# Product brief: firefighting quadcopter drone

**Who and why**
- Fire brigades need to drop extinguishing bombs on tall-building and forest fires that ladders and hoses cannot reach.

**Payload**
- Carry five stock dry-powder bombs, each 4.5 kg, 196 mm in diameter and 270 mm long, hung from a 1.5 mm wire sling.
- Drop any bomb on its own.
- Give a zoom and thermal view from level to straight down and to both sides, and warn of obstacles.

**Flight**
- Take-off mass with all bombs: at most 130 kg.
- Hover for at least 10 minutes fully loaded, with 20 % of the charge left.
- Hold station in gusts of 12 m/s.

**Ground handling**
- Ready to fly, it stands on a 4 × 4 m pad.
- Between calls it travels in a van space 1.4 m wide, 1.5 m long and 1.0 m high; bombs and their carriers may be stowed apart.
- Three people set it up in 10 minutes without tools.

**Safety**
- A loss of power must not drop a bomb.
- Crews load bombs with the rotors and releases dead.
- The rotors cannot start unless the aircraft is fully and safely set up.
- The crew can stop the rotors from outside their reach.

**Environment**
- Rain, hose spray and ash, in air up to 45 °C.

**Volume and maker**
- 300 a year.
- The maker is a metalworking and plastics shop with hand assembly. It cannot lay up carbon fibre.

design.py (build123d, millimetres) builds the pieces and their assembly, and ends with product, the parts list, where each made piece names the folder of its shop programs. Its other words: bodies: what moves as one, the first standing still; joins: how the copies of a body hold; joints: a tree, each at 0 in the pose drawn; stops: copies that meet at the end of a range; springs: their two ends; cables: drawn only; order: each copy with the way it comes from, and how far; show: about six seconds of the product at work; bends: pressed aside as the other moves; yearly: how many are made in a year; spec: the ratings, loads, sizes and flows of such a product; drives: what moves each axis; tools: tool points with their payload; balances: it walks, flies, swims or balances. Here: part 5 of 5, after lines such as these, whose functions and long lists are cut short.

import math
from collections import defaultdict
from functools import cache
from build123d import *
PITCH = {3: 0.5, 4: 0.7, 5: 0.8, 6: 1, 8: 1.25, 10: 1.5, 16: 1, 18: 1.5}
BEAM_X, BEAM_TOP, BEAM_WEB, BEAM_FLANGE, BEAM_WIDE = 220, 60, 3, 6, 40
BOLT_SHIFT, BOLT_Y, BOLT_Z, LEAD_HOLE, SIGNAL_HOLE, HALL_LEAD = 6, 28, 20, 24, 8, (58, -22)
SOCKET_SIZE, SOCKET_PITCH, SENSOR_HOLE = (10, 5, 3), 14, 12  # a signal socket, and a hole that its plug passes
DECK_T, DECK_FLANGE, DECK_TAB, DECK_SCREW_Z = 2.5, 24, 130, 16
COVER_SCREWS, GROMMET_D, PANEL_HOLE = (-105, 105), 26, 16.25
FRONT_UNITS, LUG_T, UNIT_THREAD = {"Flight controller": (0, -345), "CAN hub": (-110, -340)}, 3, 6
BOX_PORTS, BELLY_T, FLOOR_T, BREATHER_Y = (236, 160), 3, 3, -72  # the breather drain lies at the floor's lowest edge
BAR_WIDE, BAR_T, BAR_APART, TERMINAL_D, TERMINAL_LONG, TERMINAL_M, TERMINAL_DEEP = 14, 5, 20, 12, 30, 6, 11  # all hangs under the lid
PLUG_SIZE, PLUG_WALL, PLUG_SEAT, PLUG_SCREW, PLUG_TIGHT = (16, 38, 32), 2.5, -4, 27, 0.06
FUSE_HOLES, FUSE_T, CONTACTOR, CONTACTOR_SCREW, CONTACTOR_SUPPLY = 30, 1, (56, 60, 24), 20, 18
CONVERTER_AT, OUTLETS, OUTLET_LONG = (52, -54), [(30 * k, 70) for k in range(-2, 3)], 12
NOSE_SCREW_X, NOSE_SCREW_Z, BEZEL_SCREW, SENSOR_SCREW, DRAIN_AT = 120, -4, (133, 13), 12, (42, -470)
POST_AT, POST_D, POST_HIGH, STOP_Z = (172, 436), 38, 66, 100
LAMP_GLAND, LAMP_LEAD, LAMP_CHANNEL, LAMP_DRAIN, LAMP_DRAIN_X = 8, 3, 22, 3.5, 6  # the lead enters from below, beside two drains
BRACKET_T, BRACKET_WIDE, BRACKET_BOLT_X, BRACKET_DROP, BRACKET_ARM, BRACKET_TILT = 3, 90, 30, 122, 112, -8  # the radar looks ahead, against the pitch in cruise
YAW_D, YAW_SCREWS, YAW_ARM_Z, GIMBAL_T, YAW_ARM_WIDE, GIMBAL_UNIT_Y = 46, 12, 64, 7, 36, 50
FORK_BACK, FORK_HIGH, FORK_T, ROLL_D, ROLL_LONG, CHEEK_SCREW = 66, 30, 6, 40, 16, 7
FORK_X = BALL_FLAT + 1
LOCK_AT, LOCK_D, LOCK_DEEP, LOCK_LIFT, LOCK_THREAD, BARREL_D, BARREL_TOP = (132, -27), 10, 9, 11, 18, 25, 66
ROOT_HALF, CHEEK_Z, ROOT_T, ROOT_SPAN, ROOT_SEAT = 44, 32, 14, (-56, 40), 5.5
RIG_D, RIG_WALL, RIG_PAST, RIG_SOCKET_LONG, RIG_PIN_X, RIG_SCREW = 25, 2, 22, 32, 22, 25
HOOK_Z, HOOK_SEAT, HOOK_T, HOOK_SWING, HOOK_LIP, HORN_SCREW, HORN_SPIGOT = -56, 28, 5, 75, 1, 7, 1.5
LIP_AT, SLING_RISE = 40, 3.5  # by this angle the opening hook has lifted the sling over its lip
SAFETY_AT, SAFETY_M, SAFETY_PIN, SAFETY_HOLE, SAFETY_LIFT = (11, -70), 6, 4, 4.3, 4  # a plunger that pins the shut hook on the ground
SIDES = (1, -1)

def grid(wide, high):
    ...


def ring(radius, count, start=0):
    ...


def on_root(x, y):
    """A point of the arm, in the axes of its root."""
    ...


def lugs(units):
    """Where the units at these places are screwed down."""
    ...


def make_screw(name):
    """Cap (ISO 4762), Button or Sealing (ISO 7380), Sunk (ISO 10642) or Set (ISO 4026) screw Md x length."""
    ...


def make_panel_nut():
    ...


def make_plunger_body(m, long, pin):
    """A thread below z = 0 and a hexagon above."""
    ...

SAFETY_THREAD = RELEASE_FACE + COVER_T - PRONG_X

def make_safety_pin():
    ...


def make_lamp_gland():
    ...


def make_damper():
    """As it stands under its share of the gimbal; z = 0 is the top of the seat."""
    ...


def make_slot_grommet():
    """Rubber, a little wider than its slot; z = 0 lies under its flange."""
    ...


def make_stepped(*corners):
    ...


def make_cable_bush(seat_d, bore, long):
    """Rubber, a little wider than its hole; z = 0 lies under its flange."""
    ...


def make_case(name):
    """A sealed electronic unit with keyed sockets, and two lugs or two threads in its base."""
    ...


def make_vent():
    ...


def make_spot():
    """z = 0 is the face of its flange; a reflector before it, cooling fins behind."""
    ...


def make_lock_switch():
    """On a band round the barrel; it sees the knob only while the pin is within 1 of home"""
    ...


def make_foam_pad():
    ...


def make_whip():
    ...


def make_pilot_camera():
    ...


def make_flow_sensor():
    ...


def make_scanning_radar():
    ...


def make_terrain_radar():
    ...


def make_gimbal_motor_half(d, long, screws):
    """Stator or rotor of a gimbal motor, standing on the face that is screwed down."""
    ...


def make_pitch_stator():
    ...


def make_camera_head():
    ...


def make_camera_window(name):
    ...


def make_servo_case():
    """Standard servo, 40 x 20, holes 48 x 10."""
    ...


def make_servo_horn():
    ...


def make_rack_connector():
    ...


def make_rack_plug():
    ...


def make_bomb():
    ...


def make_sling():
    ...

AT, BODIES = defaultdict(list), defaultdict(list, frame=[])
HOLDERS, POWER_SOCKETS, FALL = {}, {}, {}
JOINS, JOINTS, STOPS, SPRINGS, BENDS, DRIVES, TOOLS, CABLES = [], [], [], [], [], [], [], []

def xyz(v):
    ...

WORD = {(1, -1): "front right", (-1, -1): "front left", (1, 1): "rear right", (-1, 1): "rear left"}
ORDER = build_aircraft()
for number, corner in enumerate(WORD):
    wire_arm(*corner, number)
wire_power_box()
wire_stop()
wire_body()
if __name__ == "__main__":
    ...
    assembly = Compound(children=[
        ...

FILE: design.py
        *[at * make_case("Satellite receiver") for at in AT["Satellite receiver"]],  # Satellite receiver
        *[at * make_case("Radio") for at in AT["Radio"]],  # Radio
        *[at * make_case("Stop receiver") for at in AT["Stop receiver"]],  # Stop receiver
        *[at * make_vent() for at in AT["Vent"]],  # Vent
        *[at * make_spot() for at in AT["Spot"]],  # Spot
        *[at * make_foam_pad() for at in AT["Foam pad"]],  # Foam pad
        *[at * make_stepped((10, -2), (15.5, -2), (15.5, 0), (GROMMET_D / 2, 0), (GROMMET_D / 2, DECK_T), (15.5, DECK_T), (15.5, DECK_T + 2), (10, DECK_T + 2)) for at in AT["Grommet"]],  # Grommet
        *[at * make_cable_bush(LEAD_HOLE, 20, 18) for at in AT["Harness bush"]],  # Harness bush
        *[at * make_slot_grommet() for at in AT["Slot grommet"]],  # Slot grommet
        *[at * make_lamp_gland() for at in AT["Lamp gland"]],  # Lamp gland
        *[at * make_cable_bush(SIGNAL_HOLE, 4, 7) for at in AT["Signal bush"]],  # Signal bush
        *[at * make_cable_bush(SENSOR_HOLE, 4, 7) for at in AT["Sensor bush"]],  # Sensor bush
        *[at * make_stepped((0, -16), (5, -16), (5, 0), (POST_D / 2 + 1, 0), (POST_D / 2 - 2, POST_HIGH, 3), (0, POST_HIGH)) for at in AT["Satellite antenna"]],  # Satellite antenna
        *[at * make_whip() for at in AT["Whip antenna"]],  # Whip antenna
        *[at * make_stepped((0, -26), (7, -26), (7, -10), (8, -10), (8, 0), (11, 0), (11, 4), (6, 4), (6, 8), (14, 8), (14, 14, 3), (0, 14)) for at in AT["Stop button"]],  # Stop button
        *[at * make_panel_nut() for at in AT["Panel nut"]],  # Panel nut
        *[at * make_stepped((0, -12), (3, -12, 0.6), (3, 0), (6, 0), (6, 10), (12, 10), (12, 15, 1), (0, 15)) for at in AT["Thumb screw"]],  # Thumb screw
        *[at * make_stepped((0, -60), (8, -60), (8, -49), (12, -49), (12, -ROOT_HALF), (9, -ROOT_HALF), (9, -CHEEK_Z - 0.5), (0, -CHEEK_Z - 0.5)) for at in AT["Hall switch"]],  # Hall switch
        *[at * make_lock_switch() for at in AT["Lock switch"]],  # Lock switch
        *[at * make_pilot_camera() for at in AT["Pilot camera"]],  # Pilot camera
        *[at * make_flow_sensor() for at in AT["Flow sensor"]],  # Flow sensor
        *[at * make_scanning_radar() for at in AT["Scanning radar"]],  # Scanning radar
        *[at * make_terrain_radar() for at in AT["Terrain radar"]],  # Terrain radar
        *[at * make_damper() for at in AT["Damper"]],  # Damper
        *[at * make_case("Gimbal controller") for at in AT["Gimbal controller"]],  # Gimbal controller
        *[at * make_gimbal_motor_half(YAW_D, 25, YAW_SCREWS + 4) for at in AT["Yaw stator"]],  # Yaw stator
        *[at * make_gimbal_motor_half(YAW_D, 17, YAW_SCREWS) for at in AT["Yaw rotor"]],  # Yaw rotor
        *[at * make_gimbal_motor_half(ROLL_D, ROLL_LONG / 2, YAW_SCREWS) for at in AT["Roll stator"]],  # Roll stator
        *[at * make_gimbal_motor_half(ROLL_D, ROLL_LONG / 2, YAW_SCREWS) for at in AT["Roll rotor"]],  # Roll rotor
        *[at * make_pitch_stator() for at in AT["Pitch stator"]],  # Pitch stator
        *[at * make_camera_head() for at in AT["Camera head"]],  # Camera head
        *[at * make_camera_window("Range window") for at in AT["Range window"]],  # Range window
        *[at * make_camera_window("Zoom window") for at in AT["Zoom window"]],  # Zoom window
        *[at * make_camera_window("Thermal window") for at in AT["Thermal window"]],  # Thermal window
        *[at * make_servo_case() for at in AT["Servo case"]],  # Servo case
        *[at * make_servo_horn() for at in AT["Servo horn"]],  # Servo horn
        *[at * make_rack_connector() for at in AT["Rack connector"]],  # Rack connector
        *[at * make_rack_plug() for at in AT["Rack plug"]],  # Rack plug

        *[at * make_stepped((0, -10), (RIG_D / 2 - RIG_WALL + 0.3, -10, 1), (RIG_D / 2 - RIG_WALL + 0.3, 0), (RIG_D / 2, 0), (RIG_D / 2, 3, 1), (0, 3)) for at in AT["Tube cap"]],  # Tube cap
        *[at * make_plunger_body(8, 8, 5) for at in AT["Plunger body"]],  # Plunger body
        *[at * make_stepped((0, -12.5), (2.5, -12.5, 0.6), (2.5, 10), (5, 10), (5, 15), (8, 18), (8, 22, 1), (0, 22)) for at in AT["Plunger pin"]],  # Plunger pin
        *[at * make_plunger_body(SAFETY_M, SAFETY_THREAD, SAFETY_PIN) for at in AT["Safety body"]],  # Safety body
        *[at * make_safety_pin() for at in AT["Safety pin"]],  # Safety pin
        *[at * make_bomb() for at in AT["Bomb"]],  # Bomb
        *[at * make_sling() for at in AT["Sling"]],  # Sling
        *[at * make_screw("Button screw M3x8") for at in AT["Button screw M3x8"]],  # Button screw M3x8
        *[at * make_screw("Button screw M3x12") for at in AT["Button screw M3x12"]],  # Button screw M3x12
        *[at * make_screw("Button screw M4x8") for at in AT["Button screw M4x8"]],  # Button screw M4x8
        *[at * make_screw("Button screw M4x10") for at in AT["Button screw M4x10"]],  # Button screw M4x10
        *[at * make_screw("Button screw M4x12") for at in AT["Button screw M4x12"]],  # Button screw M4x12
        *[at * make_screw("Button screw M4x16") for at in AT["Button screw M4x16"]],  # Button screw M4x16
        *[at * make_screw("Button screw M5x10") for at in AT["Button screw M5x10"]],  # Button screw M5x10
        *[at * make_screw("Button screw M5x12") for at in AT["Button screw M5x12"]],  # Button screw M5x12
        *[at * make_screw("Button screw M6x12") for at in AT["Button screw M6x12"]],  # Button screw M6x12
        *[at * make_screw("Button screw M6x16") for at in AT["Button screw M6x16"]],  # Button screw M6x16
        *[at * make_screw("Button screw M8x50") for at in AT["Button screw M8x50"]],  # Button screw M8x50
        *[at * make_screw("Cap screw M3x8") for at in AT["Cap screw M3x8"]],  # Cap screw M3x8
        *[at * make_screw("Cap screw M3x10") for at in AT["Cap screw M3x10"]],  # Cap screw M3x10
        *[at * make_screw("Cap screw M3x16") for at in AT["Cap screw M3x16"]],  # Cap screw M3x16
        *[at * make_screw("Cap screw M3x25") for at in AT["Cap screw M3x25"]],  # Cap screw M3x25
        *[at * make_screw("Cap screw M4x10") for at in AT["Cap screw M4x10"]],  # Cap screw M4x10
        *[at * make_screw("Cap screw M4x12") for at in AT["Cap screw M4x12"]],  # Cap screw M4x12
        *[at * make_screw("Cap screw M4x16") for at in AT["Cap screw M4x16"]],  # Cap screw M4x16
        *[at * make_screw("Cap screw M4x50") for at in AT["Cap screw M4x50"]],  # Cap screw M4x50
        *[at * make_screw("Cap screw M5x16") for at in AT["Cap screw M5x16"]],  # Cap screw M5x16
        *[at * make_screw("Cap screw M5x35") for at in AT["Cap screw M5x35"]],  # Cap screw M5x35
        *[at * make_screw("Cap screw M5x50") for at in AT["Cap screw M5x50"]],  # Cap screw M5x50
        *[at * make_screw("Cap screw M6x20") for at in AT["Cap screw M6x20"]],  # Cap screw M6x20
        *[at * make_screw("Cap screw M6x45") for at in AT["Cap screw M6x45"]],  # Cap screw M6x45
        *[at * make_screw("Cap screw M8x20") for at in AT["Cap screw M8x20"]],  # Cap screw M8x20
        *[at * make_screw("Cap screw M8x25") for at in AT["Cap screw M8x25"]],  # Cap screw M8x25
        *[at * make_screw("Sealing screw M3x12") for at in AT["Sealing screw M3x12"]],  # Sealing screw M3x12
        *[at * make_screw("Sealing screw M4x8") for at in AT["Sealing screw M4x8"]],  # Sealing screw M4x8
        *[at * make_screw("Sealing screw M5x12") for at in AT["Sealing screw M5x12"]],  # Sealing screw M5x12
        *[at * make_screw("Sealing screw M6x12") for at in AT["Sealing screw M6x12"]],  # Sealing screw M6x12
        *[at * make_screw("Set screw M5x8") for at in AT["Set screw M5x8"]],  # Set screw M5x8
        *[at * make_screw("Set screw M6x6") for at in AT["Set screw M6x6"]],  # Set screw M6x6
        *[at * make_screw("Set screw M8x10") for at in AT["Set screw M8x10"]],  # Set screw M8x10
        *[at * make_screw("Sunk screw M3x12") for at in AT["Sunk screw M3x12"]],  # Sunk screw M3x12
        *[at * make_screw("Sunk screw M4x20") for at in AT["Sunk screw M4x20"]],  # Sunk screw M4x20
    ])


def made(folder, material, finish, **more):
    return {"folder": folder, "material": material, "finish": finish, **more}


def bought(name, finish, grams, **more):
    return {"bought": name, "finish": finish, "grams": grams, **more}


def thread(male, d, start, end):
    return {"male": male, "d": d, "pitch": PITCH[d], "from": xyz(start), "to": xyz(end)}


def sealing_screw(d, long, grams):
    return bought(f"self-sealing button head screw M{d}x{long}, with a captive silicone O-ring under its head", "stainless steel", grams,
                  material=STAINLESS, threads=[thread(True, d, (0, 0, 0), (0, 0, -long))])


def motor_threads(x):
    return [thread(False, 3, (s * x, 0, 0), (s * x, 0, 6.5)) for s in SIDES]


def base_threads(m, points, up=1):
    return [thread(False, m, (x, y, 0), (x, y, up * UNIT_THREAD)) for x, y in points]


def terminal_threads(*ys):
    return [thread(False, TERMINAL_M, (0, y, -TERMINAL_LONG), (0, y, TERMINAL_DEEP - TERMINAL_LONG)) for y in ys]


def spin(degrees):
    return {f"{name} rotor": side * end * degrees for (side, end), name in WORD.items()}


def each(what, value, *names):
    return {f"{name} {what}": value for name in names}


ALU, ALU_HARD, ALU_SHEET, STAINLESS = "aluminium 6061-T6", "aluminium 7075-T6", "aluminium 5052-H32", "stainless steel 304"
BLACK, SILVER, PALE, RED = "#1b1b1d anodised", "aluminium", "#c9c9c9 paint", "#d01a1a plastic"
STANDARD = {"Cap": "ISO4762", "Button": "ISO7380", "Sunk": "ISO10642", "Set": "ISO4026"}
CARBON = "carbon fibre epoxy"
ARM_TUBE = "roll-wrapped carbon-epoxy tube 50 x 45, ground to 0.05, cut and drilled by its maker"
FOLDING_BLADE = "folding propeller blade, 62 x 22 inch, carbon-epoxy on a foam core, 3000 rpm, sold in balanced pairs"
LIFT_MOTOR = "frameless outrunner motor 150 x 35, 36 slots, 42 poles, 45 rpm/V, 68 V 12 kW, potted stator and magnet ring"
YAW_MOTOR = "gimbal motor 46 x 42, 12 V, IP54, with bearings, magnetic encoder, slip ring and plug-in leads"
ROLL_MOTOR = "hollow-shaft gimbal motor 40 x 16, 12 V, with bearings and magnetic encoder"
CAMERA = "zoom, thermal and range-finder camera head 12 V 8 W with its pitch motor and encoder"
PLUNGER = "spring-loaded indexing plunger M8 x 1.25, pin 5, stroke 5, with knob"
SAFETY = "spring-loaded indexing plunger M6, pin 4, stroke 4, with knob and rest position"
SERVO = "sealed standard servo 12 V, 4 N m stall, 1.5 N m continuous, with disc horn"
SOCKET_THREADS = base_threads(4, ring(PLUG_SCREW, 2, 90), -1) + terminal_threads(BAR_APART / 2, -BAR_APART / 2)
ARMS = WORD.values()

product = {
    "name": "Heavy-lift firefighting quadcopter",
    "yearly": 300,
    "pieces": {
        "Side beam right": made("side_beam_right", ALU, SILVER),
        "Side beam left": made("side_beam_left", ALU, SILVER),
        "Cross member": made("cross_member", ALU, SILVER),
        "Front deck": made("front_deck", ALU_SHEET, BLACK),
        "Rear deck": made("rear_deck", ALU_SHEET, BLACK),
        "Belly plate": made("belly_plate", ALU_SHEET, BLACK),
        "Ribbed housing": made("ribbed_housing", "aluminium 6063-T6", PALE),
        "Housing floor": made("housing_floor", ALU_SHEET, PALE),
        "Housing seal": made("housing_seal", "foam", "black foam"),
        "Bus bar": made("bus_bar", "copper", "tin"),
        "Pack link": made("pack_link", "copper", "tin"),
        "Bay side": made("bay_side", ALU_SHEET, PALE),
        "Bay tray": made("bay_tray", ALU_SHEET, PALE),
        "Sway brace": made("sway_brace", ALU_SHEET, BLACK),
        "Battery guide": made("battery_guide", "acetal (POM)", "black plastic"),
        "Latch post": made("latch_post", ALU, SILVER),
        "Battery latch": made("battery_latch", STAINLESS, "stainless steel"),
        "Arm holder": made("arm_holder", "acetal (POM)", "black plastic"),
        "Canopy": made("canopy", "ASA", RED),
        "Lower nose": made("lower_nose", "ASA", "#b4b4b6 plastic"),
        "Nose spacer": made("nose_spacer", ALU, BLACK),
        "Bezel": made("bezel", "PC", "#2c2c2e plastic", inside="#d8d8dc paint"),
        "Nose window": made("nose_window", "acrylic", "clear"),
        "Rear cover": made("rear_cover", "ASA", RED),
        "Leg": made("leg", ALU, "#1c1c1e paint"),
        "Front leg socket": made("front_leg_socket", ALU, BLACK),
        "Rear leg socket": made("rear_leg_socket", ALU, BLACK),
        "Leg clamp": made("leg_clamp", ALU, BLACK),
        "Front tee": made("front_tee", ALU, BLACK),
        "Rear tee": made("rear_tee", ALU, BLACK),
        "Front brace": made("front_brace", ALU, BLACK),
        "Rear brace": made("rear_brace", ALU, BLACK),
        "Lamp housing": made("lamp_housing", ALU, "#8e8e90 paint"),
        "Lamp lens": made("lamp_lens", "acrylic", "clear"),
        "Lens seal": made("lens_seal", "foam", "black foam"),
        "Lamp board": made("lamp_board", "FR4", "white plastic"),
        "Payload board": made("payload_board", "FR4", "green plastic"),
        "Payload shelf": made("payload_shelf", ALU_SHEET, BLACK),
        "Ribbed mount": made("ribbed_mount", "aluminium 6063-T6", BLACK),
        "Radar bracket": made("radar_bracket", ALU_SHEET, BLACK),
        "Damper seat": made("damper_seat", ALU_SHEET, BLACK),
        "Damper carrier": made("damper_carrier", ALU_SHEET, BLACK),
        "Gimbal neck": made("gimbal_neck", ALU, SILVER),
        "Gimbal cup": made("gimbal_cup", ALU, BLACK),
        "Gimbal floor": made("gimbal_floor", ALU_SHEET, BLACK),
        "Yaw arm": made("yaw_arm", ALU, SILVER),
        "Roll fork": made("roll_fork", ALU, SILVER),
        "Ball cheek": made("ball_cheek", ALU, PALE),
        "Arm root": made("arm_root", ALU_HARD, BLACK, threads=[thread(False, LOCK_THREAD, (*on_root(*LOCK_AT), s * CHEEK_Z), (*on_root(*LOCK_AT), s * ROOT_HALF)) for s in SIDES]),
        "Knuckle": made("knuckle", ALU_HARD, BLACK),
        "Lead guide": made("lead_guide", "PA6", "black plastic"),
        "Hinge bush": made("hinge_bush", "phosphor bronze", "bronze"),
        "Hinge pin": made("hinge_pin", "stainless steel 420", "stainless steel"),
        "Pin washer": made("pin_washer", STAINLESS, "stainless steel"),
        "Lock barrel": made("lock_barrel", ALU_HARD, BLACK, threads=[thread(True, LOCK_THREAD, (0, 0, CHEEK_Z + 0.5), (0, 0, ROOT_HALF - 3))]),
        "Lock pin": made("lock_pin", "stainless steel 303", "stainless steel"),
        "Lock spring": made("lock_spring", STAINLESS, "stainless steel"),
        "Lock knob": made("lock_knob", ALU, BLACK),
        "Arm sleeve": made("arm_sleeve", ALU, BLACK),
        "Arm collar": made("arm_collar", "rubber EPDM", "black rubber"),
        "Arm clamp": made("arm_clamp", ALU, BLACK),
        "Controller plate": made("controller_plate", ALU_SHEET, BLACK),
        "Controller cover": made("controller_cover", ALU, SILVER),
        "Motor mount": made("motor_mount", ALU, BLACK),
        "Motor base": made("motor_base", ALU, SILVER),
        "Bearing liner": made("bearing_liner", "stainless steel 420", "stainless steel"),
        "Motor bell": made("motor_bell", ALU, SILVER),
        "Motor shaft": made("motor_shaft", "stainless steel 420", "stainless steel"),
        "Bell spacer": made("bell_spacer", "stainless steel 303", "stainless steel"),
        "Bearing spacer": made("bearing_spacer", "stainless steel 303", "stainless steel"),
        "Shaft retainer": made("shaft_retainer", "stainless steel 303", "stainless steel"),
        "Propeller hub": made("propeller_hub", ALU_HARD, BLACK),
        "Hub plate": made("hub_plate", ALU_HARD, BLACK),
        "Pivot sleeve": made("pivot_sleeve", "stainless steel 303", "stainless steel"),
        "Friction washer": made("friction_washer", "PTFE", "white plastic"),
        "Blade bush": made("blade_bush", "phosphor bronze", "bronze"),
        "Pod left": made("pod_left", "PA6-GF30", "#3a3a3c plastic"),
        "Pod right": made("pod_right", "PA6-GF30", "#3a3a3c plastic"),
        "Rack socket": made("rack_socket", ALU, BLACK),
        "Outrigger": made("outrigger", ALU, BLACK),
        "Centre tube": made("centre_tube", ALU, BLACK),
        "Release body": made("release_body", ALU, BLACK),
        "Release cover": made("release_cover", ALU, BLACK),
        "Release hook": made("release_hook", STAINLESS, "stainless steel"),
        "Front arm tube": bought(f"{ARM_TUBE}, for 3 degrees of cant", "#242426 plastic", 530, material=CARBON),
        "Rear arm tube": bought(f"{ARM_TUBE}, for 8 degrees of cant", "#242426 plastic", 530, material=CARBON),
        "Blade CCW": bought(f"{FOLDING_BLADE}, anticlockwise", "#2a2a2c plastic", 280, material=CARBON),
        "Blade CW": bought(f"{FOLDING_BLADE}, clockwise", "#2a2a2c plastic", 280, material=CARBON),
        "Lock nut M4": {"bought": "ISO10511 M4"},
        "Washer M5": {"bought": "ISO7089 M5"},
        "Washer M8": bought("thick washer DIN 7349 M8, 8.4 x 21 x 4", "stainless steel", 9, material=STAINLESS),
        "Washer M10": {"bought": "ISO7089 M10"},
        "Clinch nut": {"bought": "CLINCH M4"},
        "Clinch nut M6": {"bought": "CLINCH M6"},
        "Flush stud": {"bought": "STUD M5x15"},
        "Root dowel": {"bought": "ISO2338 8x16"},
        "Diamond pin": bought("hardened stainless locating pin 8 m6 x 16 with diamond head", "stainless steel", 6, material="stainless steel 420"),
        "Stator key": {"bought": "ISO2338 4x10"},
        "Latch pad": {"bought": "FOOT 16x10"},
        "Buffer": {"bought": "FOOT 10x6"},
        "Seal spacer": bought("aluminium spacer 10 x 5.3 x 2.5", SILVER, 0.3, material=ALU),
        "Crush sleeve": bought("aluminium spacer 8 x 5.3 x 20", SILVER, 1.5, material=ALU),
        "Lens spacer": bought("nylon spacer 6 x 3.2 x 5", "white plastic", 0.1, material="PA6"),
        "Spacer post": bought("aluminium spacer post M3 x 30, tapped at both ends", SILVER, 2, material=ALU, threads=[thread(False, 3, (0, 0, 0), (0, 0, 30))]),
        "Lead sleeve": bought("rubber cable sleeve 8 x 4 x 11", "black rubber", 0.5, material="rubber EPDM"),
        "Lock nut M5": {"bought": "ISO7040 M5"},
        "Lock nut M8": {"bought": "ISO7040 M8"},
        "Lock nut M10": {"bought": "ISO7040 M10"},
        "Standoff": {"bought": "STANDOFF M3x8"},
        "Hook pin": {"bought": "ISO2338 4x12"},
        "Cover dowel": {"bought": "ISO2338 4x12"},
        "Rack key": {"bought": "ISO2338 4x30"},
        "Magnet": {"bought": "MAGNET 10x10"},
        "Bearing inner ring": {"bought": "BEARING 6004"},
        "Bearing outer ring": {"bought": "BEARING 6004"},  # sealed, with C3 play for the pressed seat
        "Bearing spring": bought("bearing preload wave spring 41 x 35, free height 3.5, 120 N at 2", "stainless steel", 3, material="stainless spring steel 301"),
        "Circlip": bought("internal circlip DIN 472 42 x 1.75", "stainless steel", 6, material="stainless spring steel 301", flexible=True),
        "Stator": bought(LIFT_MOTOR, "copper", 1750),
        "Magnet ring": bought(LIFT_MOTOR, "steel", 490),
        "Motor controller": bought("potted sensorless motor controller, 18 cells, 120 A, 220 A peak, with potted supply and CAN leads and three phase sockets", "black plastic", 380),
        "Battery": bought("lithium battery pack 18S 68.4 V 30 Ah 270 A, 400 A for 3 s, with fuse, protection, thermistor, pre-charge and solid-state switch", "#b9b9bb plastic", 13800),
        "Battery socket": bought("blind-mate battery socket 300 A, 450 A peak, with CAN contacts", "black plastic", 110),
        "Float bush": bought("flanged rubber bush 10 x 4 on a steel sleeve 4.3 x 5.5", "black rubber", 1, material="rubber EPDM"),
        "Edge trim": bought("rubber edge trim for 3 mm sheet, 500 long", "black rubber", 18, material="rubber EPDM"),
        "Power plug": bought("keyed, latching two-pole plug, 200 A, 400 A peak, IP67", "#e0a820 plastic", 30),
        "Power socket": bought("keyed two-pole bulkhead socket with gasket and M6 terminals, 200 A, 400 A peak, IP67", "black plastic", 55,
                               threads=SOCKET_THREADS),
        "Plus plug": bought("latching single-pole plug 13, for 16 mm2, 120 A, 250 A peak, IP67", "red plastic", 12),
        "Minus plug": bought("latching single-pole plug 12, for 16 mm2, 120 A, 250 A peak, IP67", "black plastic", 11),
        "Arm socket": bought("bulkhead socket for two single-pole plugs, with gasket and M6 terminals, 120 A, 250 A peak, IP67", "black plastic", 55, threads=SOCKET_THREADS),
        "Breather drain": bought("breather drain M16 x 1 with O-ring, IP66", "black plastic", 4, material="PA6", threads=[thread(True, 16, (0, 0, 0), (0, 0, -FLOOR_T))]),
        "Contactor": bought("solid-state contactor 80 V, 300 A, 800 A for 3 s, with pre-charge, two 12 V 1 W control supply inputs and a latching two-channel stop input", "black plastic", 190,
                            threads=base_threads(4, ring(CONTACTOR_SCREW, 2), -1) + terminal_threads(FUSE_HOLES / 2, -FUSE_HOLES / 2)),
        "Bar standoff": bought("insulating standoff 16 x 30 with M6 brass inserts", "#8a2a1e plastic", 14, material="PBT-GF30",
                               threads=[thread(False, TERMINAL_M, (0, 0, 0), (0, 0, -TERMINAL_DEEP)), *terminal_threads(0)]),
        "Arm fuse": bought("bolt-down strip fuse 150 A 80 V, slow, holes 30 apart", "tin", 5),
        "Fuse spacer": bought("tinned copper spacer 12 x 6.6 x 5", "tin", 3.5, material="copper"),
        "Outlet": bought("keyed bulkhead socket M16 x 1, four poles, 16 A, IP67", "nickel", 12, threads=[thread(True, 16, (0, 0, 0), (0, 0, -OUTLET_LONG))]),
        "Converter": bought("potted, fused DC converter, 80 V in, 12 V 15 A out on two sockets, and a third fused at 2 A", "aluminium", 210, threads=base_threads(4, lugs({"Converter": (0, 0)}))),
        "Flight controller": bought("flight controller 12 V 5 W, IP67, with two supply inputs, two inertial sensors, barometer and compass", "#3c4248 paint", 130),
        "CAN hub": bought("CAN and Ethernet hub 12 V, IP67, with two supply inputs and an electronic fuse on each of its 17 ports", "black plastic", 190),
        "Satellite receiver": bought("two-antenna RTK receiver 12 V 3 W, IP67", "black plastic", 130),
        "Radio": bought("control and video radio 2.4 and 5.8 GHz, 12 V 12 W, IP67", "black plastic", 190),
        "Stop receiver": bought("radio emergency-stop receiver 868 MHz, 12 V 1 W, IP67, with CAN, a button input, three stop contacts and a hand transmitter", "black plastic", 60),
        "Vent": bought("self-adhesive ePTFE vent membrane 91 x 22, IP67", "black plastic", 0.5),
        "Spot": bought("sealed LED spot 12 V 5 W, 600 lm, with reflector, heat sink and a socket to loop on", "chrome", 35),
        "Foam pad": bought("self-adhesive damping foam pad 68 x 48 x 5", "grey foam", 3, material="foam"),
        "Grommet": bought("rubber grommet 26 x 20", "black rubber", 3, material="rubber EPDM"),
        "Harness bush": bought("split rubber cable bush 24 x 20", "black rubber", 3, material="rubber EPDM"),
        "Slot grommet": bought("split rubber edge grommet for a slot 70 x 24", "black rubber", 3, material="rubber EPDM"),
        "Lamp gland": bought("cable gland M8 x 1.25 with O-ring, for 2.5 to 4.5, IP68", "black plastic", 2, material="PA6", threads=[thread(True, LAMP_GLAND, (0, 0, 0), (0, 0, -6))]),
        "Signal bush": bought("split rubber cable bush 8 x 4", "black rubber", 0.5, material="rubber EPDM"),
        "Sensor bush": bought("split rubber cable bush 12 x 4", "black rubber", 1, material="rubber EPDM"),
        "Satellite antenna": bought("helical GNSS antenna with M10 stud", "#2a2a2c plastic", 45, threads=[thread(True, 10, (0, 0, 0), (0, 0, -16))]),
        "Whip antenna": bought("springy whip antenna 2.4 and 5.8 GHz with flange and 3.5 mm MMCX plug", "black plastic", 25),
        "Stop button": bought("emergency stop switch 16 mm, two break contacts, IP65", "red plastic", 20, threads=[thread(True, 16, (0, 0, 0), (0, 0, -10))]),
        "Panel nut": bought("panel nut M16 x 1", "nickel", 3, threads=[thread(False, 16, (0, 0, 0), (0, 0, 3))]),
        "Thumb screw": bought("knurled thumb screw DIN 464 M6x12 with nylon locking patch", "stainless steel", 30, threads=[thread(True, 6, (0, 0, 0), (0, 0, -12))]),
        "Hall switch": bought("Hall proximity switch M18 x 1.5, 12 V, IP67, with a socket for a second switch in series", "black plastic", 30, threads=[thread(True, LOCK_THREAD, (0, 0, -ROOT_HALF), (0, 0, -CHEEK_Z - 0.5))]),
        "Lock switch": bought("inductive all-metal proximity switch 8 x 8, 12 V, range 1.5, IP67, on a band clip for 25", "black plastic", 12),
        "Pilot camera": bought("pilot camera with Ethernet, 12 V 2 W, IP67", "black plastic", 45, threads=base_threads(3, ring(SENSOR_SCREW, 2), -1)),
        "Flow sensor": bought("optical flow and range sensor 12 V 1 W, IP67", "black plastic", 25, threads=base_threads(3, ring(SENSOR_SCREW, 2), -1)),
        "Scanning radar": bought("scanning obstacle radar 12 V 12 W, IP67", "#2a2a2c plastic", 620),
        "Terrain radar": bought("terrain radar 12 V 4 W, IP67", "#141416 plastic", 240, threads=[thread(False, 4, (s * BRACKET_BOLT_X, 0, 0), (s * BRACKET_BOLT_X, 0, -9)) for s in SIDES]),
        "Damper": bought("soft silicone damper ball 16 x 18, 1.9 N/mm, with necks for 8 holes in 2 sheet", "#8c9aa6 rubber", 3.5, material="silicone"),
        "Gimbal controller": bought("potted three-axis gimbal controller 12 V 8 W, IP67", "black plastic", 30, threads=base_threads(4, lugs({"Gimbal controller": (0, 0)}))),
        "Yaw stator": bought(YAW_MOTOR, SILVER, 90, threads=motor_threads(YAW_SCREWS + 4)),
        "Yaw rotor": bought(YAW_MOTOR, SILVER, 60, threads=motor_threads(YAW_SCREWS)),
        "Roll stator": bought(ROLL_MOTOR, SILVER, 40, threads=motor_threads(YAW_SCREWS)),
        "Roll rotor": bought(ROLL_MOTOR, SILVER, 35, threads=motor_threads(YAW_SCREWS)),
        "Pitch stator": bought(CAMERA, SILVER, 90, threads=[thread(False, 3, (x, 0, s * FORK_X), (x, 0, s * (FORK_X - 7))) for x, s in grid(2 * CHEEK_SCREW, 2)]),
        "Camera head": bought(CAMERA, PALE, 520),
        "Range window": bought(CAMERA, "#c8701e paint", 12),
        "Zoom window": bought(CAMERA, "#101012 paint", 20),
        "Thermal window": bought(CAMERA, "#101012 paint", 18),
        "Servo case": bought(SERVO, "black plastic", 68),
        "Servo horn": bought(SERVO, SILVER, 5, threads=[thread(False, 3, (0, s * HORN_SCREW, -HOOK_T / 2), (0, s * HORN_SCREW, -6.5)) for s in SIDES]),
        "Rack connector": bought("sealed three-pole spring-contact socket M16 x 1, 5 A", "black plastic", 8, threads=[thread(True, 16, (0, 0, 0), (0, 0, BEAM_WEB))]),
        "Rack plug": bought("sealed three-pole ring-contact plug, 5 A", "black plastic", 6),
        "Tube cap": bought("ribbed end plug for 25 x 2 tube", "black rubber", 3, material="TPE"),
        "Plunger body": bought(PLUNGER, "blackened steel", 7, threads=[thread(True, 8, (0, 0, -8), (0, 0, 0))]),
        "Plunger pin": bought(PLUNGER, "black plastic", 10),
        "Safety body": bought(SAFETY, "stainless steel", 4, threads=[thread(True, SAFETY_M, (0, 0, -SAFETY_THREAD), (0, 0, 0))]),
        "Safety pin": bought(SAFETY, "black plastic", 4),
        "Bomb": bought("dry-powder extinguishing bomb, 4 litres, with eye", "#c4141c paint", 4500, prop=True),
        "Sling": bought("stainless wire rope sling 1.5 mm, 1.2 kN", "stainless steel", 2, prop=True),
        "Sealing screw M3x12": sealing_screw(3, 12, 0.8),
        "Sealing screw M4x8": sealing_screw(4, 8, 1.2),
        "Sealing screw M5x12": sealing_screw(5, 12, 2.6),
        "Sealing screw M6x12": sealing_screw(6, 12, 3.8),
        **{name: {"bought": f"{STANDARD[name.split()[0]]} {name.split()[-1]}"} for name in AT if name.split()[0] in STANDARD},
    },
    "bodies": dict(BODIES),
    "joins": JOINS,
    "joints": JOINTS,
    "stops": STOPS,
    "springs": SPRINGS,
    "bends": BENDS,
    "drives": DRIVES,
    "tools": TOOLS,
    "balances": True,
    # Main rail: two packs in parallel, 68.4 V, 270 A each, by 35 mm2 pairs and keyed plugs to the pack link and the minus bar (200 A in a hover, 750 A for 3 s).
    #   Each pack has its own fuse and switch, and reports to the flight controller on a CAN pair.
    # Motor rail: from the pack link through the contactor to the motor bar. Each rotor: a 150 A fuse (50 A in a hover, 190 A for 3 s), two single-pole plugs,
    #   a 16 mm2 pair to its controller, three plug-in phase leads to the stator, and a CAN pair from the hub.
    # 12 V: two converters of 15 A, ahead of the contactor. The left one feeds the flight controller and the hub, the right one the hub and the payload board,
    #   and each gives the contactor 12 V and 0 V from a socket fused at 2 A; hub, flight controller and contactor each run on whichever of their two inputs is live.
    #   The hub has a fused port (12 V, 0 V, data) for each of: the flight controller, four motor controllers, four arm locks, gimbal controller, scanning radar,
    #   terrain radar, flow sensor, pilot camera, satellite receiver, stop receiver and radio (which sends the video of both cameras).
    #   The gimbal controller has one lead to the yaw motor's windings and encoder, and one through the slip ring to roll, pitch and camera.
    #   On each arm the Hall switch (arm out) and the lock switch (pin home) lie in series: no arming until all eight are made.
    # Payload board: five servos (2 A each at stall; the outer four through the rack contacts), three lamps (0.35 A each) and a pair of spots (0.8 A), each on its own resettable fuse.
    #   The servos have no supply until the board's own controller and the flight controller's permit line arm them, through a contact of the stop receiver.
    # Stop: the button, or the crew's hand transmitter from outside the rotor discs, opens the stop receiver's three contacts, as a loss of its supply does.
    #   Two drop the contactor (rotors), the third cuts the servos' rail, and the hub switches the gimbal's port off.
    #   Bombs are loaded with the button pressed in: each hook is shut by its lever and pinned.
    "cables": CABLES,
    "order": ORDER,
    "show": [
        {"light": True, "seconds": 0.1},
        {"move": each("safety", SAFETY_LIFT, *FALL), "seconds": 0.2},
        {"move": spin(360) | {"gimbal yaw": -80, "gimbal pitch": -25, "gimbal roll": 25}, "seconds": 0.9, "steady": True},
        {"move": spin(900) | {"gimbal yaw": 80, "gimbal roll": -25}, "seconds": 1.1, "steady": True},
        {"move": spin(1260) | {"gimbal yaw": 0, "gimbal pitch": -85, "gimbal roll": 0}, "seconds": 0.8, "steady": True},
        {"move": spin(1350) | each("release", LIP_AT, *FALL) | each("drop", -SLING_RISE, *FALL), "seconds": 0.2, "steady": True},
        {"move": spin(1440) | each("release", HOOK_SWING, *FALL), "seconds": 0.2, "steady": True},
        {"move": spin(1800) | {f"{name} drop": high for name, high in FALL.items()}, "seconds": 0.8, "steady": True},
        {"move": each("blade 1", 90, *ARMS) | each("blade 2", -90, *ARMS) | each("lock", LOCK_LIFT, *ARMS) | {"gimbal pitch": 0}, "seconds": 1.1},
        {"move": each("fold", 40, *ARMS), "seconds": 1.1},
    ],
    "spec": {"grams": 106000, "volts": 68.4},
}
